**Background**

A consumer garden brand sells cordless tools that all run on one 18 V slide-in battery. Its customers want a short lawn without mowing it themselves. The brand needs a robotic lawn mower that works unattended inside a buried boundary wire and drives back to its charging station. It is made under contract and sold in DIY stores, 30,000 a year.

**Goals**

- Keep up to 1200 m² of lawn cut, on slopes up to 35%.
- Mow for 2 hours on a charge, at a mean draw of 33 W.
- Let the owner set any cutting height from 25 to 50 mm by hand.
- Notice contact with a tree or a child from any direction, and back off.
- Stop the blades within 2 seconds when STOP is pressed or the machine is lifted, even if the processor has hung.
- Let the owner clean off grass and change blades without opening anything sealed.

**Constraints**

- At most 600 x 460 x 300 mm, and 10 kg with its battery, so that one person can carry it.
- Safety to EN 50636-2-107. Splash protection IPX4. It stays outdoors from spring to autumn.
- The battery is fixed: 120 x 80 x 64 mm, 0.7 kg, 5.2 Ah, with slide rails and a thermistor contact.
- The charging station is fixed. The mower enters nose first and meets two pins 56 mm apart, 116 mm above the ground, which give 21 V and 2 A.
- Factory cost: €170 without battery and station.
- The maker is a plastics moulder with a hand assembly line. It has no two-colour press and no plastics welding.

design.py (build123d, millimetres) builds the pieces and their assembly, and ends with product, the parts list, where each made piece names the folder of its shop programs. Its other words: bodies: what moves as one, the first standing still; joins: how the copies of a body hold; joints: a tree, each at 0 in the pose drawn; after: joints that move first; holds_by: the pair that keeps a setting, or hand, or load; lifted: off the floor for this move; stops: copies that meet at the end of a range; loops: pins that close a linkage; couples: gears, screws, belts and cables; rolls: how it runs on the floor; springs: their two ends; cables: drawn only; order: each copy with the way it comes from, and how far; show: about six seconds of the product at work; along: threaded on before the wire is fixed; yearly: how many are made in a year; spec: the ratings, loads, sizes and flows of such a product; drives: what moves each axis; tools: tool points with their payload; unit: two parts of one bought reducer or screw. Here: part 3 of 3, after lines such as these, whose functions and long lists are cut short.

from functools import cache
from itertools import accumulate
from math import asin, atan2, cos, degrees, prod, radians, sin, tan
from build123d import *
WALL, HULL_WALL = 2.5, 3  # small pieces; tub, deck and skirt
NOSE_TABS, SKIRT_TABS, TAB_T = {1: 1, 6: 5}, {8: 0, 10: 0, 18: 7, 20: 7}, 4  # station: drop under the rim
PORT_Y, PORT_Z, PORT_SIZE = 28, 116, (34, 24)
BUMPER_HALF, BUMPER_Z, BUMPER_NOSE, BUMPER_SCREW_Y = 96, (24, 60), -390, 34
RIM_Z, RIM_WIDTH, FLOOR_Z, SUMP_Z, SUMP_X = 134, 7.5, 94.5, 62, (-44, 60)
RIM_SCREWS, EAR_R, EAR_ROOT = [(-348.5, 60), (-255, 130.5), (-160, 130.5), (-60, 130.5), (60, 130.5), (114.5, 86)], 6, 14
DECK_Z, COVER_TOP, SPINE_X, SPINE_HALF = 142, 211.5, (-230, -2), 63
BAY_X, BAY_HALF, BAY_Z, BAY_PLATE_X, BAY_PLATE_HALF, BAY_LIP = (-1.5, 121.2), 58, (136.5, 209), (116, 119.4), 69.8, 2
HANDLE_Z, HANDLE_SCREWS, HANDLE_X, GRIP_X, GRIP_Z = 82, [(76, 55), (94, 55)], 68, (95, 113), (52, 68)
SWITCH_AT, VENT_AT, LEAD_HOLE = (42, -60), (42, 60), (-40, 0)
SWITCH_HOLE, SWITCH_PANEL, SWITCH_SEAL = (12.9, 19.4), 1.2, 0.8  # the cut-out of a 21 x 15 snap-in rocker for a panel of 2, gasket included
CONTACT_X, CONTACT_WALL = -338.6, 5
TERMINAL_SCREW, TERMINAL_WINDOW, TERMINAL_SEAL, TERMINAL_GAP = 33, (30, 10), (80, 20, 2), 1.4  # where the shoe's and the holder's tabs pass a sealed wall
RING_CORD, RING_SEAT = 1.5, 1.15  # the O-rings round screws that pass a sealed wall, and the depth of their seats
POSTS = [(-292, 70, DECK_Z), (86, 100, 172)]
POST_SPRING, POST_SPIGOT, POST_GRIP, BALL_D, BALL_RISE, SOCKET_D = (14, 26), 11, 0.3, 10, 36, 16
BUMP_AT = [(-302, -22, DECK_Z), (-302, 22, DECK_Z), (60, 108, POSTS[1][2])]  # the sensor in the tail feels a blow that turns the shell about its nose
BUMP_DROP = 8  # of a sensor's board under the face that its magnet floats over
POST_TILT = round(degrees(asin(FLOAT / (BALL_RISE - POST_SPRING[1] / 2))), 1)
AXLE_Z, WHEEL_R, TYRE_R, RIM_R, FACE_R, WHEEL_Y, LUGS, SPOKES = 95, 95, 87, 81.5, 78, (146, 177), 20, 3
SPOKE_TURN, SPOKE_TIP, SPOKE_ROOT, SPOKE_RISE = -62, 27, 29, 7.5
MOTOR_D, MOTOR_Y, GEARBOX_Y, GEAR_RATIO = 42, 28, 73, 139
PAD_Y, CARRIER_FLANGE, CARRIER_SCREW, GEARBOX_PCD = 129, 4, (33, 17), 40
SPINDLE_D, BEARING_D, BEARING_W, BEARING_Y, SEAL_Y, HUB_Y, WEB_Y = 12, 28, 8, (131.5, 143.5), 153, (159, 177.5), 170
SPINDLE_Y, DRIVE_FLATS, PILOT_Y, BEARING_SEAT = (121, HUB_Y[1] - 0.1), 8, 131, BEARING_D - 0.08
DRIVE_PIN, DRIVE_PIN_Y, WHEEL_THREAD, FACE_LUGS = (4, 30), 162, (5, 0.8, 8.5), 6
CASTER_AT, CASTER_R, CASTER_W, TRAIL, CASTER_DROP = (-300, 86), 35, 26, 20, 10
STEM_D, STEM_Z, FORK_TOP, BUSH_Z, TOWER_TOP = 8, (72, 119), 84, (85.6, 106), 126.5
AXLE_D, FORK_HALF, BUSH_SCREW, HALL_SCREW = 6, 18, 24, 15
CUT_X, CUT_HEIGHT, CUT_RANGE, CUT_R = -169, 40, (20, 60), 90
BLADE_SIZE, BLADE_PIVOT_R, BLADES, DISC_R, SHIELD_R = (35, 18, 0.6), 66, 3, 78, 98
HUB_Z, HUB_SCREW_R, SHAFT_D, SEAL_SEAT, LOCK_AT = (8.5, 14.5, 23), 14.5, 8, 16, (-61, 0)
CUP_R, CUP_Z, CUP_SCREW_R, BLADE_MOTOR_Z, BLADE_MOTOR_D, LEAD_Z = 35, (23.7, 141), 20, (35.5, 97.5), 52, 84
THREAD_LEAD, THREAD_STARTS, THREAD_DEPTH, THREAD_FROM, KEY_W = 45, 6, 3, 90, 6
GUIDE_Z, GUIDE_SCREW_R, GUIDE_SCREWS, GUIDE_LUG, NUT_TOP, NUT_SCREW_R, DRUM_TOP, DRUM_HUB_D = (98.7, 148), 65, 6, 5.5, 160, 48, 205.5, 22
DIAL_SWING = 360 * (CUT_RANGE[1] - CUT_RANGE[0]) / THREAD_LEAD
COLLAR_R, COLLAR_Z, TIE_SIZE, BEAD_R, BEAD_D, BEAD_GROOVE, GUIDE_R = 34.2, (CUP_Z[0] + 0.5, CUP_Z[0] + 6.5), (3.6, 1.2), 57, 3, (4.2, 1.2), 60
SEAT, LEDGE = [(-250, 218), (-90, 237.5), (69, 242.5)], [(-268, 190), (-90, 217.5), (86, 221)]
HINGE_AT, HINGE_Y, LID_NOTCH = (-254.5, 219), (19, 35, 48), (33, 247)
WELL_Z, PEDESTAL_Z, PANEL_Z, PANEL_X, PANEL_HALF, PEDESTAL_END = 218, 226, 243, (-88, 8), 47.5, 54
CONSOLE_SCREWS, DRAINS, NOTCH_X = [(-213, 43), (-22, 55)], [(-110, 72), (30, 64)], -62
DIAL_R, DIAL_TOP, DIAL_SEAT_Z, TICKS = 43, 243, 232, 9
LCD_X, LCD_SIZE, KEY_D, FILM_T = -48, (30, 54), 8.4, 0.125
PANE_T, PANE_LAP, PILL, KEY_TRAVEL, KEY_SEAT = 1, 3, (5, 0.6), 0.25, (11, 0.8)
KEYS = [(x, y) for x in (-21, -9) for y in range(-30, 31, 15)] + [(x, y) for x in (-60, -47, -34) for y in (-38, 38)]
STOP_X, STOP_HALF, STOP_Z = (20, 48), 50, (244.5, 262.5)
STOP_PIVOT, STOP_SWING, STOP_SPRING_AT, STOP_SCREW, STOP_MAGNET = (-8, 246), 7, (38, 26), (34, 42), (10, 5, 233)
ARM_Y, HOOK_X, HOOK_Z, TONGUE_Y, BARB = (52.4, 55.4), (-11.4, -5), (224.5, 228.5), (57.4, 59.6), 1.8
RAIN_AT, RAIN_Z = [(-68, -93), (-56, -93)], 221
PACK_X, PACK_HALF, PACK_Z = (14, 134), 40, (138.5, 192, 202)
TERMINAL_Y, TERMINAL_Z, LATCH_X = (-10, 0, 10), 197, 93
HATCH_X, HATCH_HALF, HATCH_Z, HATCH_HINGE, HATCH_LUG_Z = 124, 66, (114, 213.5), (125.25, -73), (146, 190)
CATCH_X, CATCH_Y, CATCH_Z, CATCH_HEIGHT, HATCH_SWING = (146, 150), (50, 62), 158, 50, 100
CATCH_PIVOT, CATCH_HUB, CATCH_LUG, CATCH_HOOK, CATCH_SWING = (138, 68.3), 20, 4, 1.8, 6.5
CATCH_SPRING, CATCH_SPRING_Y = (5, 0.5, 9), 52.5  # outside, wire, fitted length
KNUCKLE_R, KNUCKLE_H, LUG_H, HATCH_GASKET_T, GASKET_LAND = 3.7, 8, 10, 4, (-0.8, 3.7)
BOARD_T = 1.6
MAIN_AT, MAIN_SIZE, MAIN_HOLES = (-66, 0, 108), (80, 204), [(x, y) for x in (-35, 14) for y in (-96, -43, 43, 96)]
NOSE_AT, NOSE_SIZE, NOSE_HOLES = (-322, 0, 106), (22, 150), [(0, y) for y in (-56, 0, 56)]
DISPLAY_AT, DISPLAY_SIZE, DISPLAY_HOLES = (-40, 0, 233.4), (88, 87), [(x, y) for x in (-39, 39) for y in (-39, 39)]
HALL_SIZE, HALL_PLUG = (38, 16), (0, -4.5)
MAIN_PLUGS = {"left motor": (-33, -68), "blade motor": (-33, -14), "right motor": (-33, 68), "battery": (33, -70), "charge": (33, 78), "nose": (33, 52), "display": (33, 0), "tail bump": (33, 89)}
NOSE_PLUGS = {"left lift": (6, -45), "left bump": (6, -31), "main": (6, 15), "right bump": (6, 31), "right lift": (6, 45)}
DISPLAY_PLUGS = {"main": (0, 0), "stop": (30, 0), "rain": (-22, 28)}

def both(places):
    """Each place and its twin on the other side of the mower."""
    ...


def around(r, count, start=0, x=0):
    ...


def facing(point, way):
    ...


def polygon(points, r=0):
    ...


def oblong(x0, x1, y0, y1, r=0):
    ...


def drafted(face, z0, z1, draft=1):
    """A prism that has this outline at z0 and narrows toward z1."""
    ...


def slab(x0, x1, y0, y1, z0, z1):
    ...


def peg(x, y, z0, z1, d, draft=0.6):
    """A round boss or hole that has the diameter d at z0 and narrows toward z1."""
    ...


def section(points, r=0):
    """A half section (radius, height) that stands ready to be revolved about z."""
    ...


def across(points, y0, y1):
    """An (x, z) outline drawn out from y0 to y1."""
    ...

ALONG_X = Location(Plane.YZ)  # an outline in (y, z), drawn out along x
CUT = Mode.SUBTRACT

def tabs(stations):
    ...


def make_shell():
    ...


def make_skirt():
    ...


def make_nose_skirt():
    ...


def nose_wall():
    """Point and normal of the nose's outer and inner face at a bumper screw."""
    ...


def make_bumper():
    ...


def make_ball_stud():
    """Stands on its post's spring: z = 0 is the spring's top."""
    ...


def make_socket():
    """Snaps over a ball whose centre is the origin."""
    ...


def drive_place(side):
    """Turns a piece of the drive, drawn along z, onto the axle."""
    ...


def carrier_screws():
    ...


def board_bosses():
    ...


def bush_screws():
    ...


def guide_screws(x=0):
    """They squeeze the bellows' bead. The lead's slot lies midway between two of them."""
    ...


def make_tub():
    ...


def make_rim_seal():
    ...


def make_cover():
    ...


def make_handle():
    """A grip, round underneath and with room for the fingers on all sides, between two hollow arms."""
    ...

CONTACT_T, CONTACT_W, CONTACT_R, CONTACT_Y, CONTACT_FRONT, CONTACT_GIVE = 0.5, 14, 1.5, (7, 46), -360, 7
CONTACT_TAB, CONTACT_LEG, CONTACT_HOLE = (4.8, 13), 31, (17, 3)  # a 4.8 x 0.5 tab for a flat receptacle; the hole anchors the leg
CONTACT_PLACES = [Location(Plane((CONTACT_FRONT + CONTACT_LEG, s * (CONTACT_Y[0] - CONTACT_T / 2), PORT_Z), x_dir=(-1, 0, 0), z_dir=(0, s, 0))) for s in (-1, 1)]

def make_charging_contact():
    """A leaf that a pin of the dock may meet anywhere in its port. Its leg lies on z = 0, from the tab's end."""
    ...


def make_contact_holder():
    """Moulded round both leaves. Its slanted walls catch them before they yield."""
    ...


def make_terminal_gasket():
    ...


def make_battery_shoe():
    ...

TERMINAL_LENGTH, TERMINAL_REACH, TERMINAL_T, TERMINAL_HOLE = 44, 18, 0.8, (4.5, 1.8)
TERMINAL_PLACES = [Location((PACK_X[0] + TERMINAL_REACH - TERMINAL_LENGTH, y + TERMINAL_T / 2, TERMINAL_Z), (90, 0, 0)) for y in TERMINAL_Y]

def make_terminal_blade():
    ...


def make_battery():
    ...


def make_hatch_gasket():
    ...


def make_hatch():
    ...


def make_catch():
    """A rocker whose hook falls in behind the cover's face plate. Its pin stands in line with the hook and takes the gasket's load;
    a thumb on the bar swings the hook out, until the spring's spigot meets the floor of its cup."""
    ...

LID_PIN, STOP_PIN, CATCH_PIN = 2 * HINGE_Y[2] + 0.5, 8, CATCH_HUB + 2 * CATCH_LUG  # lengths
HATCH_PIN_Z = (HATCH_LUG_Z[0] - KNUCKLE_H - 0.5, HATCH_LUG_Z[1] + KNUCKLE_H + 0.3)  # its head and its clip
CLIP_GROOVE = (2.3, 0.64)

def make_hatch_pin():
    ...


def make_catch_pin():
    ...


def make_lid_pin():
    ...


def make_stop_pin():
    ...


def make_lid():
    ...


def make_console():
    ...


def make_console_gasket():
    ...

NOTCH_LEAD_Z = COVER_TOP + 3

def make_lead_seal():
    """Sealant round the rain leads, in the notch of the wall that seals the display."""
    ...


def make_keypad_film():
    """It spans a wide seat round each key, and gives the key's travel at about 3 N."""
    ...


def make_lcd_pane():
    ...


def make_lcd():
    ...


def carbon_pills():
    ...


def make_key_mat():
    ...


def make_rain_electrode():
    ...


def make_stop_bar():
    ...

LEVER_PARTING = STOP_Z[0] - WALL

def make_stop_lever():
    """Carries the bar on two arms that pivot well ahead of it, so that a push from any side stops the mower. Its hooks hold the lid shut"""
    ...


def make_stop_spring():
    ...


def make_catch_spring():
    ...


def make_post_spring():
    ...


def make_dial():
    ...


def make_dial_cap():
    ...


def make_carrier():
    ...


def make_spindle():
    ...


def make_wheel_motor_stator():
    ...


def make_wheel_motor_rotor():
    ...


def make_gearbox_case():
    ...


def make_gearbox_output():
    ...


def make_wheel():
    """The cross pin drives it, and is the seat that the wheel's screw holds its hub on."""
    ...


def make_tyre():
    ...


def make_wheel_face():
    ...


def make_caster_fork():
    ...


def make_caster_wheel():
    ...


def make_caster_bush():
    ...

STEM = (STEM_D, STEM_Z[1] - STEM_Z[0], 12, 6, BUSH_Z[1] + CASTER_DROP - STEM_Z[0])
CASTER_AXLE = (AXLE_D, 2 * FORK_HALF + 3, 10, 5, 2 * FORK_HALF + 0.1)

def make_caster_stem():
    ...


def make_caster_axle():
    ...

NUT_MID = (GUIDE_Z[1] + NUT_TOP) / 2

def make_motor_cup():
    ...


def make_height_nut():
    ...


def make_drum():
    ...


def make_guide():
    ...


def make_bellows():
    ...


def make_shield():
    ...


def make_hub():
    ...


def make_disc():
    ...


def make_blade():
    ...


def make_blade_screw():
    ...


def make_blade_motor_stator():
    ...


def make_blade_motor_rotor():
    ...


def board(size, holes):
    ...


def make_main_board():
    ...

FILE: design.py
def make_nose_board():
    return board(NOSE_SIZE, NOSE_HOLES)


def make_display_board():
    return board(DISPLAY_SIZE, DISPLAY_HOLES)


def make_hall_board():
    return board(HALL_SIZE, [(-HALL_SCREW, 0), (HALL_SCREW, 0)])


# Standard parts


def tapping(d, length):
    head, height = {2.9: (5.5, 2.4), 4.2: (8, 3.5)}[d]
    with BuildPart() as screw:
        revolve(section([(0, -length), (d / 10, -length), (d / 2, 0.8 * d - length), (d / 2, 0), (head / 2, 0), (head / 2, 0.58 * height), (0.325 * head, height), (0, height)]), Axis.Z)
        with Locations((0, 0, height)), PolarLocations(0, 2, 0, 180):
            Box(0.52 * head, 0.12 * head, height, mode=CUT)
    return screw.part


def socket_screw(d, length, head, height, key, crown):
    with BuildPart() as screw:
        revolve(section([(0, -length), (0.39 * d, -length), (d / 2, 0.12 * d - length), (d / 2, 0), (head / 2, 0), (head / 2, height * crown / head * 0.9), (crown / 2, height), (0, height)]), Axis.Z)
        with BuildSketch(Plane.XY.offset(height)):
            RegularPolygon(key / 2, 6, major_radius=False)
        extrude(amount=-height * 0.55, mode=CUT)
    return screw.part


def ring(bore, outside, height, z=0):
    with BuildPart() as piece:
        revolve(section([(bore / 2, z), (outside / 2, z), (outside / 2, z + height), (bore / 2, z + height)]), Axis.Z)
    return piece.part


def lip_seal(shaft, seat, height):
    bore, outside = shaft - 0.3, seat + 0.25
    with BuildPart() as seal:
        revolve(section([(bore / 2 + 1.4, 0), (outside / 2, 0), (outside / 2, height), (outside / 2 - 1.2, height), (outside / 2 - 1.2, 1.2), (bore / 2 + 1.8, 1.2), (bore / 2 + 1.2, height - 0.5), (bore / 2, height - 0.5), (bore / 2, height - 1.5)]), Axis.Z)
    return seal.part


def e_clip(groove, outside, thickness=0.7):
    with BuildPart() as clip:
        add(ring(groove, outside, thickness))
        add(drafted(polygon([(0, -0.42 * groove), (groove / 2, -0.42 * groove), (outside, -groove), (outside, groove), (groove / 2, 0.42 * groove), (0, 0.42 * groove)]), 0, 1, 0), mode=CUT)
    return clip.part


def o_ring(bore, cord):
    with BuildPart() as piece:
        Torus((bore + cord) / 2, cord / 2)
    return piece.part


def make_bellows_tie():
    """Drawn tight, into the collar's rubber."""
    (width, t), r, low = TIE_SIZE, COLLAR_R + 1.3, COLLAR_Z[0] + 1
    with BuildPart() as tie:
        add([ring(2 * r, 2 * (r + t), width, low), slab(r + 0.6, r + 5, -2.5, 2.5, low, low + width + 0.4)])
    return tie.part


def make_switch():
    panel = SWITCH_PANEL + SWITCH_SEAL
    with BuildPart() as switch:
        add([slab(-9.5, 9.5, -6.35, 6.35, -11, 0), slab(-10.5, 10.5, -7.5, 7.5, 0, 2), across([(-8.3, 2), (8.3, 2), (8.3, 5.1), (0, 3.2), (-8.3, 3)], -5, 5)])
        add([slab(x - 0.4, x + 0.4, -2.4, 2.4, -17.1, -11) for x in (-3.5, 3.5)])
        add([across([(s * 9, -panel), (s * 10.3, -panel), (s * 9.5, -8), (s * 9, -8)], -2.5, 2.5) for s in (-1, 1)])  # clips
    return switch.part


def switch_gasket_outlines():
    return oblong(-12.5, 12.5, -9.5, 9.5, 3), oblong(-9.6, 9.6, -6.45, 6.45, 0.3)


def make_switch_gasket():
    outer, inner = switch_gasket_outlines()
    with BuildPart() as gasket:
        extrude(outer - inner, 1, dir=(0, 0, 1))
    return gasket.part


def make_vent():
    with BuildPart() as vent:
        revolve(section([(0, 4), (7.4, 4), (8, 3.4), (8, 0), (6.05, 0), (6.05, -HULL_WALL), (6.6, -HULL_WALL), (5.6, -6), (3.5, -6), (3.5, 2), (0, 2)]), Axis.Z)
    return vent.part


# Places
UP, FLIP = (0, 0, 1), (180, 0, 0)
SIDES = (-1, 1)
CUTTER, DIAL_AXIS = Pos(CUT_X, 0, CUT_HEIGHT), Pos(CUT_X, 0, 0)
DRIVES = [drive_place(side) for side in SIDES]
CASTERS = [Pos(x, y, 0) for x, y in both([CASTER_AT])]
BLADE_PLACES = [CUTTER * Rot(0, 0, 360 * k / BLADES) * Pos(BLADE_PIVOT_R, 0, 1) for k in range(BLADES)]
LIFT_PLACES = [Location((x, y, TOWER_TOP + 2), (0, 0, 0 if y > 0 else 180)) for x, y in both([CASTER_AT])]
BUMP_PLACES = [Location((x, y, z - BUMP_DROP), (180, 0, turn)) for (x, y, z), turn in zip(BUMP_AT, (180, 0, 180))]
HALL_PLACES = [*LIFT_PLACES, *BUMP_PLACES, Location((STOP_SPRING_AT[0], 0, PEDESTAL_Z - 8), (180, 0, -90))]
DISPLAY_PLACE = Location((*DISPLAY_AT[:2], DISPLAY_AT[2] + BOARD_T), FLIP)
SEAL_PROUD = (TERMINAL_SEAL[2] - TERMINAL_GAP) / 2

if __name__ == "__main__":
    big, small, short = tapping(4.2, 13), tapping(2.9, 9.5), tapping(2.9, 8)
    m3, m4, m4_short = socket_screw(3, 10, 5.5, 3, 2.5, 5), socket_screw(4, 20, 7.6, 2.2, 2.5, 3.1), socket_screw(4, 8, 7.6, 2.2, 2.5, 3.1)
    washer, terminal_gasket = ring(8.4, 16, 1.6), make_terminal_gasket()

    def copies(piece, places):
        return [place * piece for place in places]

    assembly = Compound(children=[
        Location() * make_tub(),  # Tub-1
        Location() * make_rim_seal(),  # Rim seal-1
        Location() * make_cover(),  # Cover-1
        *copies(big, [Pos(x, y, RIM_Z + WALL) for x, y in both(RIM_SCREWS)]),  # Cover screw
        Location() * make_handle(),  # Handle-1
        *copies(big, [Location((x, y, HANDLE_Z - 3), FLIP) for x, y in both(HANDLE_SCREWS)]),  # Handle screw
        Location((*SWITCH_AT, SUMP_Z), (180, 0, 90)) * make_switch_gasket(),  # Switch gasket-1
        Location((*SWITCH_AT, SUMP_Z - SWITCH_SEAL), (180, 0, 90)) * make_switch(),  # Main switch-1
        Location((*VENT_AT, SUMP_Z), FLIP) * make_vent(),  # Vent-1
        Location() * make_contact_holder(),  # Contact holder-1
        *copies(make_charging_contact(), CONTACT_PLACES),  # Charging contact
        *copies(terminal_gasket, [Pos(x - SEAL_PROUD, 0, z) * ALONG_X for x, z in ((CONTACT_X - TERMINAL_GAP, PORT_Z), (BAY_X[0], TERMINAL_Z))]),  # Terminal gasket
        *copies(tapping(2.9, 13), [facing((CONTACT_X + CONTACT_WALL, s * TERMINAL_SCREW, PORT_Z), (1, 0, 0)) for s in SIDES]),  # Holder screw
        *copies(make_carrier(), DRIVES),  # Carrier
        *copies(o_ring(51, 2.5), [place * Pos(0, 0, PAD_Y - 1.7) for place in DRIVES]),  # Carrier O-ring
        *copies(big, [place * Pos(x, y, PAD_Y + CARRIER_FLANGE) for place in DRIVES for x, y in carrier_screws()]),  # Carrier screw
        *copies(make_wheel_motor_stator(), DRIVES),  # Wheel motor stator
        *copies(make_wheel_motor_rotor(), DRIVES),  # Wheel motor rotor
        *copies(make_gearbox_case(), DRIVES),  # Gearbox case
        *copies(make_gearbox_output(), DRIVES),  # Gearbox output
        *copies(m3, [place * Pos(x, y, PAD_Y + CARRIER_FLANGE) for place in DRIVES for x, y in around(GEARBOX_PCD / 2, 4)]),  # Gearbox screw
        *copies(o_ring(3, RING_CORD), [place * Pos(x, y, PAD_Y + RING_SEAT / 2) for place in DRIVES for x, y in around(GEARBOX_PCD / 2, 4)]),  # Gearbox O-ring
        *copies(make_spindle(), DRIVES),  # Spindle
        *copies(peg(0, 0, 0, DRIVE_PIN[1], DRIVE_PIN[0], 0), [place * Location((0, DRIVE_PIN[1] / 2, DRIVE_PIN_Y), (90, 0, 0)) for place in DRIVES]),  # Drive pin
        *copies(ring(SPINDLE_D, 17.1, BEARING_W), [place * Pos(0, 0, y) for place in DRIVES for y in BEARING_Y]),  # Bearing inner ring
        *copies(ring(17.7, BEARING_D, BEARING_W), [place * Pos(0, 0, y) for place in DRIVES for y in BEARING_Y]),  # Bearing outer ring
        *copies(lip_seal(SPINDLE_D, 22, 5), [place * Pos(0, 0, SEAL_Y) for place in DRIVES]),  # Spindle seal
        *copies(make_wheel(), DRIVES),  # Wheel
        *copies(make_tyre(), DRIVES),  # Tyre
        *copies(ring(5.3, 15, 1.2), [place * Pos(0, 0, HUB_Y[1]) for place in DRIVES]),  # Wheel washer
        *copies(socket_screw(5, 8, 9.5, 2.75, 3, 3.8), [place * Pos(0, 0, HUB_Y[1] + 1.2) for place in DRIVES]),  # Wheel screw
        *copies(make_wheel_face(), [place * Rot(0, 0, -side * SPOKE_TURN) for side, place in zip(SIDES, DRIVES)]),  # Wheel face
        *copies(make_caster_fork(), CASTERS),  # Caster fork
        *copies(make_caster_stem(), [place * Pos(0, 0, STEM_Z[0]) for place in CASTERS]),  # Caster stem
        *copies(make_caster_wheel(), [place * Location((TRAIL, 0, CASTER_R), (90, 0, 0)) for place in CASTERS]),  # Caster wheel
        *copies(make_caster_axle(), [place * Location((TRAIL, FORK_HALF, CASTER_R), (90, 0, 0)) for place in CASTERS]),  # Caster axle
        *copies(e_clip(5, 11), [place * Location((TRAIL, FORK_HALF - CASTER_AXLE[4], CASTER_R), (90, 0, 0)) for place in CASTERS]),  # Axle clip
        *copies(washer, [place * Pos(0, 0, FORK_TOP) for place in CASTERS]),  # Caster washer
        *copies(make_caster_bush(), CASTERS),  # Caster bush
        *copies(e_clip(6, 12), [place * Pos(0, 0, STEM_Z[0] + STEM[4]) for place in CASTERS]),  # Stem clip
        *copies(peg(0, 0, 0, 3, 6, 0), [place * Pos(0, 0, STEM_Z[1]) for place in CASTERS]),  # Lift magnet
        *copies(small, [Location((x, y, BUSH_Z[0]), FLIP) for x, y in bush_screws()]),  # Bush screw
        DIAL_AXIS * make_bellows(),  # Bellows-1
        DIAL_AXIS * make_guide(),  # Guide-1
        *copies(big, [Pos(x, y, GUIDE_Z[0] + WALL) for x, y in guide_screws(CUT_X)]),  # Guide screw
        CUTTER * make_motor_cup(),  # Motor cup-1
        CUTTER * make_bellows_tie(),  # Bellows tie-1
        CUTTER * Pos(0, 0, CUP_Z[0] + 3) * lip_seal(SHAFT_D, SEAL_SEAT, 5),  # Shaft seal-1
        CUTTER * make_blade_motor_stator(),  # Blade motor stator-1
        CUTTER * make_blade_motor_rotor(),  # Blade motor rotor-1

        *copies(ring(4.3, 9, 0.8), [CUTTER * Location((x, y, CUP_Z[0]), FLIP) for x, y in around(CUP_SCREW_R, 3)]),  # Sealing washer
        *copies(m4, [CUTTER * Location((x, y, CUP_Z[0] - 0.8), FLIP) for x, y in around(CUP_SCREW_R, 3)]),  # Motor screw
        DIAL_AXIS * make_height_nut(),  # Height nut-1
        DIAL_AXIS * make_drum(),  # Drum-1
        *copies(small, [Pos(x, y, NUT_TOP + WALL) for x, y in around(NUT_SCREW_R, 3, 0, CUT_X)]),  # Drum screw
        DIAL_AXIS * Pos(0, 0, PEDESTAL_Z - WALL - 1.7) * o_ring(DRUM_HUB_D, 2.5),  # Drum O-ring-1
        CUTTER * make_shield(),  # Shield-1
        *copies(big, [CUTTER * Location((x, y, CUP_Z[0] - 1.2 - WALL), FLIP) for x, y in around(CUP_SCREW_R, 3, 60)]),  # Shield screw
        CUTTER * make_hub(),  # Hub-1
        CUTTER * Location((0, 0, HUB_Z[0]), FLIP) * socket_screw(4, 12, 7.6, 2.2, 2.5, 3.1),  # Hub screw-1
        CUTTER * make_disc(),  # Disc-1
        *copies(m4_short, [CUTTER * Location((x, y, HUB_Z[0] - WALL), FLIP) for x, y in around(HUB_SCREW_R, 3)]),  # Disc screw
        *copies(ring(4, 5, 6, -6), [place * Rot(*FLIP) for place in BLADE_PLACES]),  # Insert
        *copies(make_blade(), [place * Pos(0, 0, -1) for place in BLADE_PLACES]),  # Blade
        *copies(make_blade_screw(), BLADE_PLACES),  # Blade screw
        Pos(*MAIN_AT) * make_main_board(),  # Main board-1
        Pos(*NOSE_AT) * make_nose_board(),  # Nose board-1
        *copies(small, [Pos(x, y, z + BOARD_T) for x, y, z in board_bosses()]),  # Board screw
        *copies(make_hall_board(), HALL_PLACES),  # Hall board
        *copies(short, [place * Pos(s * HALL_SCREW, 0, BOARD_T) for place in HALL_PLACES for s in SIDES]),  # Hall screw
        Location() * make_battery_shoe(),  # Battery shoe-1
        *copies(make_terminal_blade(), TERMINAL_PLACES),  # Terminal blade
        *copies(small, [facing((BAY_X[0] - 3.2, s * TERMINAL_SCREW, TERMINAL_Z), (-1, 0, 0)) for s in SIDES]),  # Shoe screw
        Location() * make_battery(),  # Battery-1
        Pos(HATCH_X - HATCH_GASKET_T, 0, 0) * ALONG_X * make_hatch_gasket(),  # Hatch gasket-1
        Location() * make_hatch(),  # Hatch-1
        Pos(*HATCH_HINGE, HATCH_PIN_Z[0]) * make_hatch_pin(),  # Hatch pin-1
        Location((*HATCH_HINGE, HATCH_PIN_Z[1]), (0, 0, 180)) * e_clip(CLIP_GROOVE[0], 6, 0.6),  # Hatch clip-1
        Location() * make_catch(),  # Catch-1
        facing((CATCH_X[0], CATCH_SPRING_Y, CATCH_Z), (-1, 0, 0)) * make_catch_spring(),  # Catch spring-1
        Location((*CATCH_PIVOT, CATCH_Z + CATCH_PIN / 2 + 0.1), FLIP) * make_catch_pin(),  # Catch pin-1
        Pos(0, 0, COVER_TOP - 0.5) * make_console_gasket(),  # Console gasket-1
        Location() * make_console(),  # Console-1
        *copies(big, [Pos(x, y, WELL_Z) for x, y in both(CONSOLE_SCREWS)]),  # Console screw
        Location() * make_key_mat(),  # Key mat-1
        *carbon_pills(),  # Carbon pill
        DISPLAY_PLACE * make_display_board(),  # Display board-1
        Pos(LCD_X, 0, DISPLAY_AT[2] + BOARD_T) * make_lcd(),  # LCD-1
        *copies(short, [DISPLAY_PLACE * Pos(x, y, BOARD_T) for x, y in DISPLAY_HOLES]),  # Display screw
        Pos(0, 0, PANEL_Z - PANE_T) * make_lcd_pane(),  # LCD pane-1
        Pos(0, 0, PANEL_Z) * make_keypad_film(),  # Keypad film-1
        Location() * make_lead_seal(),  # Lead seal-1
        *copies(make_rain_electrode(), [Pos(x, y, RAIN_Z) for x, y in RAIN_AT]),  # Rain electrode
        Location() * make_stop_lever(),  # STOP lever-1
        *copies(small, [Location((x, y, LEVER_PARTING), FLIP) for x, y in both([STOP_SCREW])]),  # STOP screw
        *copies(make_stop_spring(), [Pos(x, y, PEDESTAL_Z) for x, y in both([STOP_SPRING_AT])]),  # STOP spring
        Location() * make_stop_bar(),  # STOP bar-1
        Pos(STOP_SPRING_AT[0], 0, STOP_MAGNET[2]) * peg(0, 0, 0, STOP_MAGNET[1], STOP_MAGNET[0], 0),  # STOP magnet-1
        *copies(make_stop_pin(), [facing((STOP_PIVOT[0], s * (ARM_Y[1] + 0.15), STOP_PIVOT[1]), (0, -s, 0)) for s in SIDES]),  # STOP pin
        DIAL_AXIS * make_dial(),  # Dial-1
        DIAL_AXIS * Pos(0, 0, DIAL_SEAT_Z + WALL) * big,  # Dial screw-1
        DIAL_AXIS * Pos(0, 0, DIAL_TOP) * make_dial_cap(),  # Dial cap-1
        Location() * make_lid(),  # Lid-1
        facing((HINGE_AT[0], -LID_PIN / 2, HINGE_AT[1]), (0, 1, 0)) * make_lid_pin(),  # Lid pin-1
        *copies(make_post_spring(), [Pos(*post) for post in both(POSTS)]),  # Post spring
        *copies(make_ball_stud(), [Pos(x, y, z + POST_SPRING[1]) for x, y, z in both(POSTS)]),  # Ball stud
        *copies(make_socket(), [Pos(x, y, z + BALL_RISE) for x, y, z in both(POSTS)]),  # Socket
        Location() * make_shell(),  # Shell-1
        *copies(peg(0, 0, 0, 4, 8, 0), [Pos(x, y, z + 4) for x, y, z in BUMP_AT]),  # Bump magnet
        Location() * make_skirt(),  # Skirt-1
        Location() * make_nose_skirt(),  # Nose skirt-1
        *copies(big, [Location(tab.origin - Vector(0, 0, TAB_T), FLIP) for tab in tabs(NOSE_TABS | SKIRT_TABS)]),  # Skirt screw
        Location() * make_bumper(),  # Bumper-1
        *copies(small, [facing((nose_wall()[1][0].X + 0.15, s * BUMPER_SCREW_Y, sum(BUMPER_Z) / 2), (1, 0, 0)) for s in SIDES]),  # Bumper screw
    ])


def named(piece, *numbers):
    return [f"{piece}-{k}" for k in numbers]


def first(piece, count):
    return named(piece, *range(1, count + 1))


def each(k, *pieces):
    return [f"{piece}-{k}" for piece in pieces]


def put(what, way=None, travel=20, **more):
    return {"put": [what] if isinstance(what, str) else what} | ({"from": way, "travel": travel} if way else {}) | more


def made(name, material, finish, **more):
    return {name: {"folder": name.lower().replace(" ", "_"), "material": material, "finish": finish, **more}}


def bought(what, *names, **more):
    return {name: {"bought": what, **more} for name in names}


def thread(male, d, pitch, start, end):
    return {"male": male, "d": d, "pitch": pitch, "from": start, "to": end}


def locked(head, d, length, name):
    """A screw that turns or shakes in use."""
    return bought(f"stainless {head} screw M{d} x {length} with locking patch", name, **STAINLESS, threads=[thread(True, d, {3: 0.5, 4: 0.7, 5: 0.8}[d], (0, 0, 0), (0, 0, -length))])


RED, BLACK, SKIRT_GREY, SMOKED = "#d81a22 plastic", "#1c1d1f plastic", "#2f3134 plastic", "#3c4044 clear plastic"
STAINLESS = {"finish": "stainless steel", "material": "stainless steel 304"}
GEARMOTOR = "brushless planetary gearbox motor 42 mm, 18 V 15 W, 139:1, with Hall sensors and a spring-closed 0.04 N m brake"
BLADE_MOTOR = "brushless motor 52 mm, 18 V 50 W, 3400 rpm, with Hall sensors and a thermistor in the winding"
DOWN, FORE, AFT, LEFT = (0, 0, -1), (-1, 0, 0), (1, 0, 0), (0, -1, 0)
HANDS = ((1, "left", -1), (2, "right", 1))
SKIRT_SCREWS = sum(2 if station else 1 for station in NOSE_TABS | SKIRT_TABS)


def drive_steps(k, hand, side):
    out, inward = (0, side, 0), (0, -side, 0)
    return [
        {"group": f"{hand} drive", "steps": [
            put(f"Spindle-{k}"),
            put(each(2 * k - 1, "Bearing inner ring", "Bearing outer ring"), inward),
            put(each(2 * k, "Bearing inner ring", "Bearing outer ring"), out, 36),
            put(f"Carrier-{k}", out, 60),
            put(f"Spindle seal-{k}", out, 26),
            put(f"Carrier O-ring-{k}", inward, 12),
            put(named("Gearbox O-ring", *range(4 * k - 3, 4 * k + 1)), inward, 12),
            put(each(k, "Wheel motor stator", "Wheel motor rotor", "Gearbox case", "Gearbox output"), inward, 14),
            put(named("Gearbox screw", *range(4 * k - 3, 4 * k + 1)), out, 12)]},
        put(f"@{hand} drive", out, 135),
        put(named("Carrier screw", *range(4 * k - 3, 4 * k + 1)), out, 15),
        {"group": f"{hand} caster", "steps": [
            put(f"Caster fork-{k}"),
            put(f"Caster stem-{k}", DOWN, 95),
            put(f"Caster wheel-{k}", DOWN, 45),
            put(f"Caster axle-{k}", (0, 1, 0), 42),
            put(f"Axle clip-{k}", FORE, 10),
            put(f"Caster washer-{k}", UP, 37),
            put(f"Caster bush-{k}", UP, 36),
            put(f"Stem clip-{k}", FORE, 12),
            put(f"Lift magnet-{k}", UP, 5)]},
        put(f"@{hand} caster", DOWN, 40),
        put(named("Bush screw", 2 * k - 1, 2 * k), DOWN, 12),
    ]


def wheel_steps(k, hand, side):
    out = (0, side, 0)
    return [
        {"group": f"{hand} wheel", "steps": [put(f"Wheel-{k}"), put(f"Tyre-{k}", in_place="poured")]},  # the tyre is injected round the rim in a second mould
        put(f"Drive pin-{k}", UP, 30), put(f"@{hand} wheel", out, 38), put(f"Wheel washer-{k}", out, 14), put(f"Wheel screw-{k}", out, 12), put(f"Wheel face-{k}", out, 16)]


BALLS = [(x, y, z + BALL_RISE) for x, y, z in both(POSTS)]


def post_joint(k):
    """A post bends at the middle of its spring; the four carry the shell as a parallelogram."""
    x, y, z = both(POSTS)[k - 1]
    return {"type": "hinge", "on": "chassis", "moves": f"post {k}", "at": (x, y, z + POST_SPRING[1] / 2), "axis": (0, 1, 0), "range": [-POST_TILT, POST_TILT], "flexes": f"Post spring-{k}"}


def cable(d, colour, *points):
    """A lead through points of the chassis; a point may name its own body first and its heading last."""
    points = [p if isinstance(p[0], str) else ("chassis", *p) for p in points]
    spots = [Vector(p[1:4]) for p in points]
    ways = [Vector(p[4]) if len(p) > 4 else (spots[k + 1] - spots[k]).normalized() + (spots[k] - spots[k - 1]).normalized() for k, p in enumerate(points)]
    return {"d": d, "finish": f"{colour} rubber", "through": [[p[0], tuple(spot), tuple(way.normalized())] for p, spot, way in zip(points, spots, ways)]}


def socket_at(place, plug, way, height=7, aside=0):
    """Where a lead meets a board's socket, with its heading."""
    return (*(place * Pos(plug[0], plug[1] + aside, BOARD_T + height)).position, way)


def on_main(plug, aside=0):
    return socket_at(Pos(*MAIN_AT), MAIN_PLUGS[plug], DOWN, aside=aside)


def on_nose(plug, way=DOWN):
    return socket_at(Pos(*NOSE_AT), NOSE_PLUGS[plug], way, 4)


def on_display(plug, way=UP, aside=0):
    return socket_at(DISPLAY_PLACE, DISPLAY_PLUGS[plug], way, 4, aside)


def from_hall(k, way):
    return socket_at(HALL_PLACES[k], HALL_PLUG, way, 1.5, -2)


def from_terminal(k):
    return (PACK_X[0] + TERMINAL_REACH - TERMINAL_LENGTH, TERMINAL_Y[k], TERMINAL_Z, FORE)


def from_contact(side):
    return (CONTACT_FRONT + CONTACT_LEG, side * CONTACT_Y[0], PORT_Z, AFT)


def at_switch(side, way):
    return (SWITCH_AT[0], SWITCH_AT[1] + 3.5 * side, SUMP_Z + 16, way)


CABLES = [  # the leads between cover and tub hang in loops, so that the cover lifts far enough to unplug them
    cable(2.6, "red", from_terminal(0), (-40, -16, 194), (-68, -30, 182), (-70, -38, 160), (-44, -38, 148), (-20, -36, 138), (0, -42, 124, (1, -0.5, 0)), (32, -54, 112), at_switch(1, DOWN)),  # battery plus
    cable(2.6, "red", at_switch(-1, UP), (36, -68, 108), (6, -72, 126), (-22, -72, 131), on_main("battery", -4)),  # switched plus
    cable(1.4, "yellow", from_terminal(1), (-38, -8, 200), (-76, -28, 190), (-80, -46, 162), (-50, -50, 146), (-34, -58, 133), on_main("battery")),  # thermistor
    cable(2.6, "black", from_terminal(2), (-40, 12, 197), (-70, 0, 194), (-86, -32, 176), (-74, -52, 152), (-38, -53, 139), (-30, -60, 131), on_main("battery", 4)),  # battery minus
    *(cable(4, "black", (0, side * MOTOR_Y, AXLE_Z + 18, (0, -side, 0)), (-10, side * 14, 118), (-36, side * 28, 135), (-62, side * 50, 133), (-86, side * 64, 131), on_main(f"{hand} motor")) for _, hand, side in HANDS),
    cable(4.5, "black", ("cutter", CUT_X + BLADE_MOTOR_D / 2, 0, CUT_HEIGHT + LEAD_Z, AFT), ("cutter", CUT_X + 46, 0, CUT_HEIGHT + LEAD_Z, AFT), (-106, 14, 150, (0, 0.3, 1)), (-100, 4, 184, LEFT), (-99, -14, 158, DOWN), on_main("blade motor")),
    cable(2, "red", from_contact(-1), (-300, -2, 118), (-280, 22, 119), (-256, 60, 116), (-200, 82, 116), (-110, 88, 122), (-48, 82, 130), on_main("charge", 2)),
    cable(2, "black", from_contact(1), (-304, 12, 116), (-286, 34, 116), (-260, 64, 113), (-200, 79, 113), (-110, 85, 124), (-48, 78, 130), on_main("charge", -2)),
    cable(3.5, "grey", on_nose("main", UP), (-302, 8, 125), (-262, 40, 124), (-200, 72, 122), (-110, 79, 128), (-48, 58, 132), on_main("nose")),
    *(cable(3.6, "grey", from_hall(k - 1, (0, -side, 0)), (-304, side * 62, 130), (-313, side * 48, 122), on_nose(f"{hand} lift")) for k, hand, side in HANDS),
    *(cable(3.6, "grey", from_hall(k + 1, (0, side, 0)), (-296, side * 39, 131), (-270, side * 40, 133), (-250, side * 26, 124), (-260, side * 21, 110), (-286, side * 24, 110), (-303, side * 27, 121), (-312, side * 30, 123), on_nose(f"{hand} bump")) for k, hand, side in HANDS),
    cable(4, "grey", on_display("main", DOWN), (*LEAD_HOLE, COVER_TOP - 4, DOWN), (-46, 12, 182), (-70, 34, 176), (-72, 40, 154), (-48, 20, 147), (-35, 4, 137), on_main("display")),
    cable(3.6, "grey", from_hall(4, LEFT), (60, 89, 150), (58, 84, 128), (54, 70, 104), (40, 72, 86), (33, 88, 98), (28, 92, 116), (4, 92, 127), (-20, 90, 130), on_main("tail bump")),
    cable(3.6, "grey", from_hall(5, FORE), (0, 0, 215.5, FORE), on_display("stop")),
    *(cable(1.2, "white", (x, y, RAIN_Z - 11, DOWN), (x - 2 * s, y + 8, RAIN_Z - 17), (NOTCH_X + s, -68, 213.5), (NOTCH_X + s, -56, NOTCH_LEAD_Z, (0, 1, 0)), (NOTCH_X + s, -42, NOTCH_LEAD_Z, (0, 1, 0)), (NOTCH_X + s, -32, 218), on_display("rain", aside=s / 2)) for s, (x, y) in zip(SIDES, RAIN_AT)),
]


product = {
    "name": "Robotic lawn mower",
    "yearly": 30000,
    "pieces": {
        **made("Shell", "ASA", RED), **made("Skirt", "PP", SKIRT_GREY), **made("Nose skirt", "PP", SKIRT_GREY), **made("Bumper", "ASA", RED),
        **made("Ball stud", "acetal (POM)", "white plastic"), **made("Socket", "rubber EPDM", "black rubber"),
        **made("Tub", "PP-GF30", BLACK), **made("Cover", "PP-GF30", BLACK), **made("Handle", "PP-GF30", BLACK), **made("Switch gasket", "rubber EPDM", "black rubber"),
        **made("Contact holder", "ASA", BLACK), **made("Charging contact", "phosphor bronze", "nickel", flexible=True), **made("Terminal gasket", "foam", "black foam"),
        **made("Battery shoe", "PA6-GF30 V0", BLACK), **made("Terminal blade", "brass C260", "tin"),
        **made("Hatch", "PC", SMOKED), **made("Hatch gasket", "foam", "black foam"), **made("Catch", "acetal (POM)", RED), **made("Catch spring", "stainless steel 304", "stainless steel"),
        **made("Console", "ASA", BLACK), **made("Console gasket", "foam", "black foam"), **made("Key mat", "silicone", "#55585c rubber"), **made("Keypad film", "PET", "clear"), **made("LCD pane", "PC", "clear"),
        **made("Rain electrode", "stainless steel 304", "stainless steel"), **made("Lid", "PC", SMOKED),
        **made("STOP bar", "ASA", RED), **made("STOP lever", "PA6-GF30", BLACK), **made("STOP spring", "stainless steel 304", "stainless steel"),
        **made("Hatch pin", "stainless steel 304", "stainless steel"), **made("Catch pin", "stainless steel 304", "stainless steel"), **made("Lid pin", "stainless steel 420", "stainless steel"), **made("STOP pin", "stainless steel 304", "stainless steel"),
        **made("Dial", "ASA", "#3a3c40 plastic"), **made("Dial cap", "TPE", "#3a3c40 rubber"),
        **made("Carrier", "PBT-GF30", BLACK),  # takes up no water, so that the bearings stay tight
        **made("Spindle", "stainless steel 303", "stainless steel", threads=[thread(False, *WHEEL_THREAD[:2], (0, 0, SPINDLE_Y[1]), (0, 0, SPINDLE_Y[1] - WHEEL_THREAD[2]))]),
        **made("Wheel", "PP", BLACK), **made("Tyre", "TPE", "black rubber"), **made("Wheel face", "PP", "#b4b8b9 plastic"),
        **made("Caster fork", "PA6-GF30", BLACK), **made("Caster wheel", "PP", BLACK), **made("Caster bush", "acetal (POM)", "white plastic"),
        **made("Caster stem", "stainless steel 304", "stainless steel"), **made("Caster axle", "stainless steel 304", "stainless steel"),
        **made("Guide", "PA6-GF30", "dark grey plastic"), **made("Drum", "acetal (POM)", "white plastic"),
        **made("Motor cup", "PA6-GF30", "grey plastic"),
        **made("Height nut", "acetal (POM)", "white plastic"),
        **made("Bellows", "rubber EPDM", "black rubber"), **made("Shield", "PP", BLACK), **made("Disc", "PA6-GF30", "dark grey plastic"),
        **made("Hub", "aluminium A380", "aluminium", threads=[thread(False, 4, 0.7, (x, y, HUB_Z[0]), (x, y, HUB_Z[1])) for x, y in around(HUB_SCREW_R, 3)]),
        **made("Blade", "stainless steel 420", "stainless steel"),
        **made("Blade screw", "bolt steel 23MnB4", "zinc steel", threads=[thread(True, 4, 0.7, (0, 0, 1), (0, 0, 6))]),  # fitted with thread lock
        **made("Main board", "FR4", "green"), **made("Nose board", "FR4", "green"), **made("Display board", "FR4", "green"), **made("Hall board", "FR4", "green"),
        **bought(GEARMOTOR, "Wheel motor stator", finish="blackened steel", material="steel", grams=260),
        **bought(GEARMOTOR, "Wheel motor rotor", finish="steel", material="steel", grams=80),
        **bought(GEARMOTOR, "Gearbox case", finish="zinc steel", material="steel", grams=230, threads=[thread(False, 3, 0.5, (x, y, PAD_Y), (x, y, PAD_Y - 8)) for x, y in around(GEARBOX_PCD / 2, 4)]),
        **bought(GEARMOTOR, "Gearbox output", finish="steel", material="steel", grams=200),
        **bought(BLADE_MOTOR, "Blade motor stator", finish="blackened steel", material="steel", grams=420, threads=[thread(False, 4, 0.7, (x, y, BLADE_MOTOR_Z[0]), (x, y, BLADE_MOTOR_Z[0] + 8)) for x, y in around(CUP_SCREW_R, 3)]),
        **bought(BLADE_MOTOR, "Blade motor rotor", finish="steel", material="steel", grams=180, threads=[thread(False, 4, 0.7, (0, 0, HUB_Z[0] + 3.5), (0, 0, HUB_Z[0] + 13.5))]),
        **bought("lithium-ion slide battery pack 18 V 5.2 Ah with protection circuit and thermistor", "Battery", finish=RED, material="ABS", grams=700),
        **bought("graphic LCD 128 x 64 with green backlight, 3.3 V 0.1 W", "LCD", finish="#6f9a2e plastic", material="glass", grams=18),
        **bought("SWITCH rocker", "Main switch"),  # the splash-proof kind
        **bought("push-in PTFE membrane vent 12 mm", "Vent", finish="black rubber", material="TPE", grams=1),
        **bought("silicone sponge cord 4 mm, bonded to a ring", "Rim seal", finish="white rubber", material="silicone"),
        **bought("conductive carbon pill 5 x 0.6 for key mats", "Carbon pill", finish="black rubber", material="silicone"),
        **bought("UV-stable cable tie 3.6 x 250", "Bellows tie", finish=BLACK, material="PA6", grams=1),
        **bought("polyurethane sealant", "Lead seal", finish="white rubber", material="polyurethane rubber"),
        **bought("close-wound coil spring 1.5 x 14, free length 26, stainless", "Post spring", finish="stainless steel", material="stainless spring steel 301", grams=9),
        **bought("shaft seal 12 x 22 x 5 NBR", "Spindle seal", finish="black rubber", material="rubber NBR", grams=3),
        **bought("shaft seal 8 x 16 x 5 NBR", "Shaft seal", finish="black rubber", material="rubber NBR", grams=2),
        **bought("sealed ball bearing 6001-2RS, 12 x 28 x 8", "Bearing inner ring", "Bearing outer ring", finish="steel", material="steel"),
        **bought("ORING 51x2.5", "Carrier O-ring"), **bought("ORING 22x2.5", "Drum O-ring"), **bought("ORING 3x1.5", "Gearbox O-ring"),
        **bought("TAPPING 4.2x13", "Cover screw", "Handle screw", "Carrier screw", "Guide screw", "Shield screw", "Console screw", "Dial screw", "Skirt screw"),
        **bought("TAPPING 2.9x9.5", "Bush screw", "Drum screw", "Board screw", "Shoe screw", "STOP screw", "Bumper screw"), **bought("TAPPING 2.9x13", "Holder screw"),
        **bought("TAPPING 2.9x8", "Hall screw", "Display screw"),  # all four sizes are stainless where they get wet
        **locked("socket cap", 3, 10, "Gearbox screw"), **locked("button head", 4, 20, "Motor screw"), **locked("button head", 4, 12, "Hub screw"), **locked("button head", 4, 8, "Disc screw"),
        **locked("button head", 5, 8, "Wheel screw"), **bought("stainless washer 5.3 x 15 x 1.2, ISO 7093", "Wheel washer", **STAINLESS),
        **bought("ISO7089 M8", "Caster washer", **STAINLESS), **bought("NYLON M4", "Sealing washer"), **bought("INSERT M4x6", "Insert"),
        **bought("DIN6799 2.3", "Hatch clip", **STAINLESS), **bought("DIN6799 5", "Axle clip", **STAINLESS), **bought("DIN6799 6", "Stem clip", **STAINLESS), **bought("ISO2338 4x30", "Drive pin", **STAINLESS),
        **bought("MAGNET 6x3", "Lift magnet"), **bought("MAGNET 8x4", "Bump magnet"), **bought("MAGNET 10x5", "STOP magnet"),  # glued in with the north pole toward the back of the sensor
    },
    "bodies": {
        "chassis": ["Tub-1"],
        "shell": [*each(1, "Shell", "Skirt", "Nose skirt", "Bumper"), *first("Skirt screw", SKIRT_SCREWS), *first("Bumper screw", 2), *first("Bump magnet", len(BUMP_AT)), *first("Socket", 4)],
        **{f"post {k}": [f"Ball stud-{k}"] for k in range(1, 5)},
        **{f"{hand} wheel": [*each(k, "Spindle", "Gearbox output", "Drive pin", "Wheel", "Tyre", "Wheel washer", "Wheel screw", "Wheel face"), *named("Bearing inner ring", 2 * k - 1, 2 * k)] for k, hand, _ in HANDS},
        **{f"{hand} rotor": [f"Wheel motor rotor-{k}"] for k, hand, _ in HANDS},
        **{f"{hand} caster": each(k, "Caster fork", "Caster stem", "Caster axle", "Axle clip", "Caster washer", "Stem clip", "Lift magnet") for k, hand, _ in HANDS},
        **{f"{hand} caster wheel": [f"Caster wheel-{k}"] for k, hand, _ in HANDS},
        "dial": [*each(1, "Drum", "Height nut", "Dial", "Dial screw", "Dial cap"), *first("Drum screw", 3)],
        "cutter": [*each(1, "Motor cup", "Bellows", "Bellows tie", "Shaft seal", "Blade motor stator", "Shield"), *first("Sealing washer", 3), *first("Motor screw", 3), *first("Shield screw", 3)],
        "disc": [*each(1, "Disc", "Blade motor rotor", "Hub", "Hub screw"), *first("Disc screw", 3), *first("Insert", BLADES), *first("Blade screw", BLADES)],
        **{f"blade {k}": [f"Blade-{k}"] for k in range(1, BLADES + 1)},
        "lid": ["Lid-1"],
        "stop": [*each(1, "STOP lever", "STOP bar", "STOP magnet"), *first("STOP screw", 2)],
        "hatch": each(1, "Hatch", "Hatch gasket", "Hatch pin", "Hatch clip", "Catch pin", "Catch spring"),
        "catch": ["Catch-1"],
    },
    "joins": [  # the inserts are set hot, the post springs are wound onto their spigots, the sockets snap onto the balls, and the battery's nose is a sprung latch
        *([f"{a}-{k}", f"{b}-{k}", how] for k in (1, 2) for a, b, how in (("Tyre", "Wheel", "overmould"), ("Wheel face", "Wheel", "snap"), ("Spindle seal", "Carrier", "press"), ("Caster stem", "Caster fork", "press"), ("Lift magnet", "Caster stem", "glue"))),
        *([f"Bearing {a} ring-{k}", f"{b}-{(k + 1) // 2}", "press"] for k in range(1, 5) for a, b in (("inner", "Spindle"), ("outer", "Carrier"))),
        *([copy, f"{b}-1", how] for a, count, b, how in (
            ("Main switch", 1, "Tub", "snap"), ("Vent", 1, "Tub", "snap"), ("Shaft seal", 1, "Motor cup", "press"), ("Insert", BLADES, "Disc", "press"),
            ("Battery", 1, "Battery shoe", "snap"), ("Hatch gasket", 1, "Hatch", "glue"), ("Catch pin", 1, "Hatch", "press"), ("LCD", 1, "Display board", "solder"), ("LCD pane", 1, "Console", "glue"), ("Keypad film", 1, "Console", "glue"), ("Lead seal", 1, "Console", "glue"),
            ("Rain electrode", 2, "Console", "press"), ("STOP magnet", 1, "STOP lever", "glue"), ("STOP pin", 2, "Console", "press"), ("Dial cap", 1, "Dial", "press"), ("Lid pin", 1, "Console", "press"),
            ("Post spring", 4, "Cover", "press"), ("Socket", 4, "Shell", "press"), ("Bump magnet", len(BUMP_AT), "Shell", "glue"), ("Bellows tie", 1, "Bellows", "tie")) for copy in first(a, count)),
        *([f"Post spring-{k}", f"Ball stud-{k}", "press"] for k in range(1, 5)),
        *([f"{a}-1", copy, "overmould"] for a, b, count in (("Battery shoe", "Terminal blade", 3), ("Contact holder", "Charging contact", 2), ("Key mat", "Carbon pill", len(KEYS))) for copy in first(b, count)),
    ],
    "joints": [
        {"name": "dial", "type": "hinge", "on": "chassis", "moves": "dial", "at": (CUT_X, 0, COVER_TOP), "axis": UP, "range": [-DIAL_SWING / 2, DIAL_SWING / 2], "holds_by": ["Drum O-ring-1", "Drum-1"]},
        {"name": "height", "type": "slide", "on": "chassis", "moves": "cutter", "at": (CUT_X, 0, sum(GUIDE_Z) / 2), "axis": UP, "range": [h - CUT_HEIGHT for h in CUT_RANGE]},
        *({"name": f"{hand} wheel", "type": "hinge", "on": "chassis", "moves": f"{hand} wheel", "at": (0, side * BEARING_Y[1], AXLE_Z), "axis": LEFT} for _, hand, side in HANDS),
        *({"name": f"{hand} rotor", "type": "hinge", "on": "chassis", "moves": f"{hand} rotor", "at": (0, side * (MOTOR_Y + GEARBOX_Y) / 2, AXLE_Z), "axis": LEFT} for _, hand, side in HANDS),
        *({"name": f"{hand} caster", "type": "turn-slide", "on": "chassis", "moves": f"{hand} caster", "at": (CASTER_AT[0], side * CASTER_AT[1], sum(BUSH_Z) / 2), "axis": UP, "range": [-CASTER_DROP, 0], "lifted": True, "holds_by": "load"} for _, hand, side in HANDS),
        *({"name": f"{hand} caster wheel", "type": "hinge", "on": f"{hand} caster", "moves": f"{hand} caster wheel", "at": (CASTER_AT[0] + TRAIL, side * CASTER_AT[1], CASTER_R), "axis": LEFT} for _, hand, side in HANDS),
        {"name": "disc", "type": "hinge", "on": "cutter", "moves": "disc", "at": (CUT_X, 0, CUT_HEIGHT + sum(BLADE_MOTOR_Z) / 2), "axis": UP},
        *({"name": f"blade {k + 1}", "type": "hinge", "on": "disc", "moves": f"blade {k + 1}", "at": (x, y, CUT_HEIGHT + BLADE_SIZE[2] / 2), "axis": UP, "holds_by": "load"} for k, (x, y) in enumerate(around(BLADE_PIVOT_R, BLADES, 0, CUT_X))),
        {"name": "bump", **post_joint(1)},
        *({"name": f"post {k}", **post_joint(k)} for k in range(2, 5)),
        {"name": "shell", "type": "hinge", "on": "post 1", "moves": "shell", "at": BALLS[0], "axis": (0, 1, 0)},
        {"name": "stop", "type": "hinge", "on": "chassis", "moves": "stop", "at": (STOP_PIVOT[0], 0, STOP_PIVOT[1]), "axis": (0, 1, 0), "range": [0, STOP_SWING]},
        {"name": "lid", "type": "hinge", "on": "chassis", "moves": "lid", "at": (HINGE_AT[0], 0, HINGE_AT[1]), "axis": LEFT, "range": [0, 90], "after": {"stop": STOP_SWING}, "holds_by": "hand"},
        {"name": "hatch", "type": "hinge", "on": "chassis", "moves": "hatch", "at": (*HATCH_HINGE, sum(HATCH_LUG_Z) / 2), "axis": DOWN, "range": [0, HATCH_SWING], "after": {"catch": CATCH_SWING}, "holds_by": ["Catch-1", "Cover-1"]},
        {"name": "catch", "type": "hinge", "on": "hatch", "moves": "catch", "at": (*CATCH_PIVOT, CATCH_Z), "axis": DOWN, "range": [0, CATCH_SWING]},
    ],
    "loops": [{"between": [f"post {k}", "shell"], "at": BALLS[k - 1], "axis": (0, 1, 0), "type": "ball"} for k in range(2, 5)],
    "stops": [
        *({"joint": "dial", "at": s * DIAL_SWING / 2, "between": ["Drum-1", "Cover-1"]} for s in SIDES),
        *({"joint": joint, "at": at, "between": each(1, *pair)} for joint, swing, pair in (("stop", STOP_SWING, ("STOP lever", "Console")), ("catch", CATCH_SWING, ("Catch", "Hatch"))) for at in (0, swing)),
        {"joint": "lid", "at": 90, "between": ["Lid-1", "Console-1"]}, {"joint": "hatch", "at": HATCH_SWING, "between": ["Hatch-1", "Cover-1"]},
        *({"joint": "bump", "at": s * POST_TILT, "between": ["Shell-1", "Console-1"]} for s in SIDES),
    ],
    "couples": [
        *({"follows": f"{hand} rotor", "drive": f"{hand} wheel", "ratio": GEAR_RATIO, "between": each(k, "Wheel motor rotor", "Gearbox output"), "unit": True} for k, hand, _ in HANDS),
        {"follows": "height", "drive": "dial", "ratio": -THREAD_LEAD / 360, "between": ["Motor cup-1", "Height nut-1"], "starts": THREAD_STARTS},
    ],
    "drives": [
        *({"joint": f"{hand} wheel", "by": each(k, "Wheel motor stator", "Wheel motor rotor"), "rated": 3.2, "peak": 6, "speed": 180} for k, hand, _ in HANDS),
        {"joint": "disc", "by": ["Blade motor stator-1", "Blade motor rotor-1"], "rated": 0.14, "peak": 0.3, "speed": 3400 * 6},
    ],
    "tools": [{"on": "Disc-1", "at": (CUT_X, 0, CUT_HEIGHT), "payload_kg": 0}],
    "rolls": {"along": FORE, "wheels": [[f"{hand} {joint}", f"{piece}-{k}"] for k, hand, _ in HANDS for joint, piece in (("wheel", "Tyre"), ("caster wheel", "Caster wheel"))]},
    "springs": [  # the post springs work in bending, and the bellows only follows the cutter
        *({"copy": f"Post spring-{k + 1}", "from": ["chassis", (x, y, z)], "to": [f"post {k + 1}", (x, y, z + POST_SPRING[1])]} for k, (x, y, z) in enumerate(both(POSTS))),
        *({"copy": f"STOP spring-{k + 1}", "from": ["chassis", (x, y, PEDESTAL_Z)], "to": ["stop", (x, y, LEVER_PARTING)]} for k, (x, y) in enumerate(both([STOP_SPRING_AT]))),
        {"copy": "Catch spring-1", "from": ["hatch", (CATCH_X[0] - CATCH_SPRING[2], CATCH_SPRING_Y, CATCH_Z)], "to": ["catch", (CATCH_X[0], CATCH_SPRING_Y, CATCH_Z)]},
        {"copy": "Bellows-1", "from": ["chassis", (CUT_X, 0, GUIDE_Z[0])], "to": ["cutter", (CUT_X, 0, CUT_HEIGHT + COLLAR_Z[0])]},
    ],
    # Supply rails
    #   +18V (15 to 21 V, 10 A peak): battery > main switch > 10 A fuse on the main board > the motors' supply switch and the hold switch
    #   MOTOR (10 A peak): supply switch, which STOP opens > three motor bridges, and the switch that holds the wheel brakes open
    #   FEED (0.4 A): a diode from the hold switch and one from the dock, so that a flat pack is charged too > the 12 V regulator and the step-down converter
    #   +12V (0.1 A): regulator on the main board > the three gate drivers
    #   charge (21 V, 2 A): dock contacts > charge switch on the main board > blocking diode > +18V
    #   +5V (0.5 A): step-down converter on the main board > motors' Hall sensors, halt comparators, buzzer, 3.3 V regulator
    #   +3V3 (0.3 A): regulator on the main board > processor, radio, tilt sensor, nose board, Hall boards, display board
    # Drives and inputs
    #   left and right wheel motor (1.2 A, 2.5 A peak): a three-phase bridge each, cables "left motor" and "right motor", with Hall feedback; shorted windings slow them, and a spring-closed brake on each (0.1 A to hold it open, in the same cable) keeps them still
    #   blade motor (3 A, 5 A peak): a three-phase bridge, cable "blade motor", with Hall feedback and the winding's thermistor, by which the processor holds it under 100 C
    #   STOP bar: two linear Hall sensors > cable "stop" > display board > cable "display" > a window comparator each, set by resistors: one trips the three timers, the other opens MOTOR, and either brakes the blade
    #   lift: two linear Hall sensors a caster > nose board > cable "nose" > the processor, and comparators that brake the blade once both casters have hung for 0.1 s
    #   tilt sensor > the processor; each reading restarts a watchdog circuit on the main board, which brakes the blade after 0.5 s without one
    #   bump: two linear Hall sensors at each of three magnets > nose board and cable "nose", or cable "tail bump" > the processor
    #   boundary wire: two coils and amplifiers on the nose board > cable "nose"; rain: two electrodes > display board
    "cables": CABLES,
    "order": [
        put("Tub-1"),
        *(step for hand in HANDS for step in drive_steps(*hand)),
        put("Switch gasket-1", DOWN, 5), put(each(1, "Main switch", "Vent"), DOWN), put("Handle-1", DOWN, 5), put(first("Handle screw", 4), DOWN, 30),
        {"group": "contacts", "steps": [put(first("Charging contact", 2)), put("Contact holder-1", AFT, 35), put("Terminal gasket-1", AFT, 15)]},  # the holder is injected round its leaves
        put("@contacts", FORE, 15), put(first("Holder screw", 2), AFT, 15),
        put("Bellows-1", UP, 75), put("Guide-1", UP, 40), put(first("Guide screw", GUIDE_SCREWS), UP, 15),

        {"group": "cutter unit", "steps": [
            put("Motor cup-1"), put("Shaft seal-1", UP, 120), put(each(1, "Blade motor stator", "Blade motor rotor"), UP, 135), put(first("Sealing washer", 3), DOWN, 5), put(first("Motor screw", 3), DOWN, 24),
            put("Height nut-1", UP, 37.5, lead=THREAD_LEAD, at=(CUT_X, 0, NUT_MID)), put("Drum-1", UP, 25), put(first("Drum screw", 3), UP, 12)]},
        put("@cutter unit", UP, 100), put("Bellows tie-1", in_place="tied"),
        put("Main board-1", UP, 8), put("Nose board-1", path=[(0, 0, 1), (8, 0, 0), (0, 0, 30)]), put(first("Board screw", len(MAIN_HOLES + NOSE_HOLES)), UP, 10),
        put(first("Hall board", 2), UP, 10), put(first("Hall screw", 4), UP, 10),
        put("Rim seal-1", UP, 8),
        {"group": "cover unit", "steps": [
            put("Cover-1"), put(named("Hall board", 3, 4, 5), DOWN, 35), put(named("Hall screw", *range(5, 11)), DOWN, 40),
            {"group": "shoe", "steps": [put(first("Terminal blade", 3)), put("Battery shoe-1", FORE, 120), put("Terminal gasket-2", FORE, 15)]},  # the shoe is injected round its blades
            put("@shoe", AFT, 150), put(first("Shoe screw", 2), FORE, 12), put(first("Post spring", 4), UP, 10), put(first("Ball stud", 4), UP, 10)]},
        put("@cover unit", UP, 100), put(first("Cover screw", 2 * len(RIM_SCREWS)), UP, 15),
        put("Drum O-ring-1", UP, 15), put("Console gasket-1", UP, 10),
        {"group": "console unit", "steps": [
            put("Console-1"), put("LCD pane-1", UP, 5), put("Keypad film-1", UP, 5), put(first("Rain electrode", 2), UP, 30), put("Lead seal-1", in_place="poured"),
            {"group": "keys", "steps": [put(first("Carbon pill", len(KEYS))), put("Key mat-1", UP, 5)]},  # the mat is pressed over its pills
            put("@keys", DOWN, 35),
            {"group": "display", "steps": [put("Display board-1"), put("LCD-1", UP, 5)]},
            put("@display", DOWN, 30), put(first("Display screw", 4), DOWN, 10),
            {"group": "stop unit", "steps": [put("STOP lever-1"), put("STOP magnet-1", DOWN, 8), put("STOP bar-1", UP, 8), put(first("STOP screw", 2), DOWN, 12)]},
            put(first("STOP spring", 2), UP, 8), put("@stop unit", UP, 32), *(put(f"STOP pin-{k}", (0, side, 0), STOP_PIN + 1) for k, _, side in HANDS),
            put("Hall board-6", DOWN, 8), put(named("Hall screw", 11, 12), DOWN, 10)]},
        put("@console unit", UP, 45), put(first("Console screw", 4), UP, 15),
        put("Dial-1", UP), put("Dial screw-1", UP, 25), put("Dial cap-1", UP, 8),
        put("Lid-1", turn={"at": (sum(STOP_X) / 2, 0, SEAT[-1][1]), "axis": (0, 1, 0), "angle": 0.38}, path=[(BARB + 0.3, 0, 0), (0, 0, 45)]), put("Lid pin-1", LEFT, LID_PIN + 1),  # its tongues slide under the hooks first
        put("Shield-1", DOWN, 15), put(first("Shield screw", 3), DOWN, 15), put("Hub-1", DOWN, 25), put("Hub screw-1", DOWN, 15),
        {"group": "blade disc", "steps": [put("Disc-1"), put(first("Insert", BLADES), DOWN, 8), put(first("Blade", BLADES), DOWN, 5), put(first("Blade screw", BLADES), DOWN, 10)]},
        put("@blade disc", DOWN, 12), put(first("Disc screw", 3), DOWN, 15),
        *(step for hand in HANDS for step in wheel_steps(*hand)),
        {"group": "body", "steps": [
            put("Shell-1"), put(first("Socket", 4), DOWN, 15), put(first("Bump magnet", len(BUMP_AT)), DOWN, 6), put("Skirt-1", DOWN, 130), put("Nose skirt-1", DOWN, 80),
            put(first("Skirt screw", SKIRT_SCREWS), DOWN, 15), put("Bumper-1", FORE, 10), put(first("Bumper screw", 2), AFT, 12)]},
        put("@body", path=[(0, 0, 12), (-2, 0, 0), (0, 0, 240)]),  # it comes off again without tools, once pack and hatch are out
        put("Battery-1", AFT, 140),
        {"group": "door", "steps": [put("Hatch-1"), put("Catch spring-1", AFT, 8), put("Catch-1", AFT, 45), put("Catch pin-1", UP, CATCH_PIN + 1), put("Hatch gasket-1", FORE, 10)]},
        put("@door", path=[(0, CATCH_HOOK + 0.2, 0), (40, 0, 0)]), put("Hatch pin-1", DOWN, 70), put("Hatch clip-1", AFT, 8),
    ],
    "show": [
        {"move": {"stop": STOP_SWING}, "seconds": 0.3}, {"move": {"lid": 80}, "seconds": 0.7}, {"move": {"dial": -120}, "seconds": 0.9}, {"move": {"lid": 0}, "seconds": 0.6}, {"move": {"stop": 0}, "seconds": 0.2},
        {"move": {"roll": 500, "disc": 2880}, "seconds": 2.2, "steady": True}, {"move": {"bump": POST_TILT}, "seconds": 0.2}, {"move": {"bump": 0, "roll": 350}, "seconds": 0.9},
    ],
    "spec": {"size": [530, 420, 260], "grams": 8600, "volts": 18, "watts": 33, "ip": 14, "run_hours": 2},  # the mass is an estimate, and the rating is IPX4
}
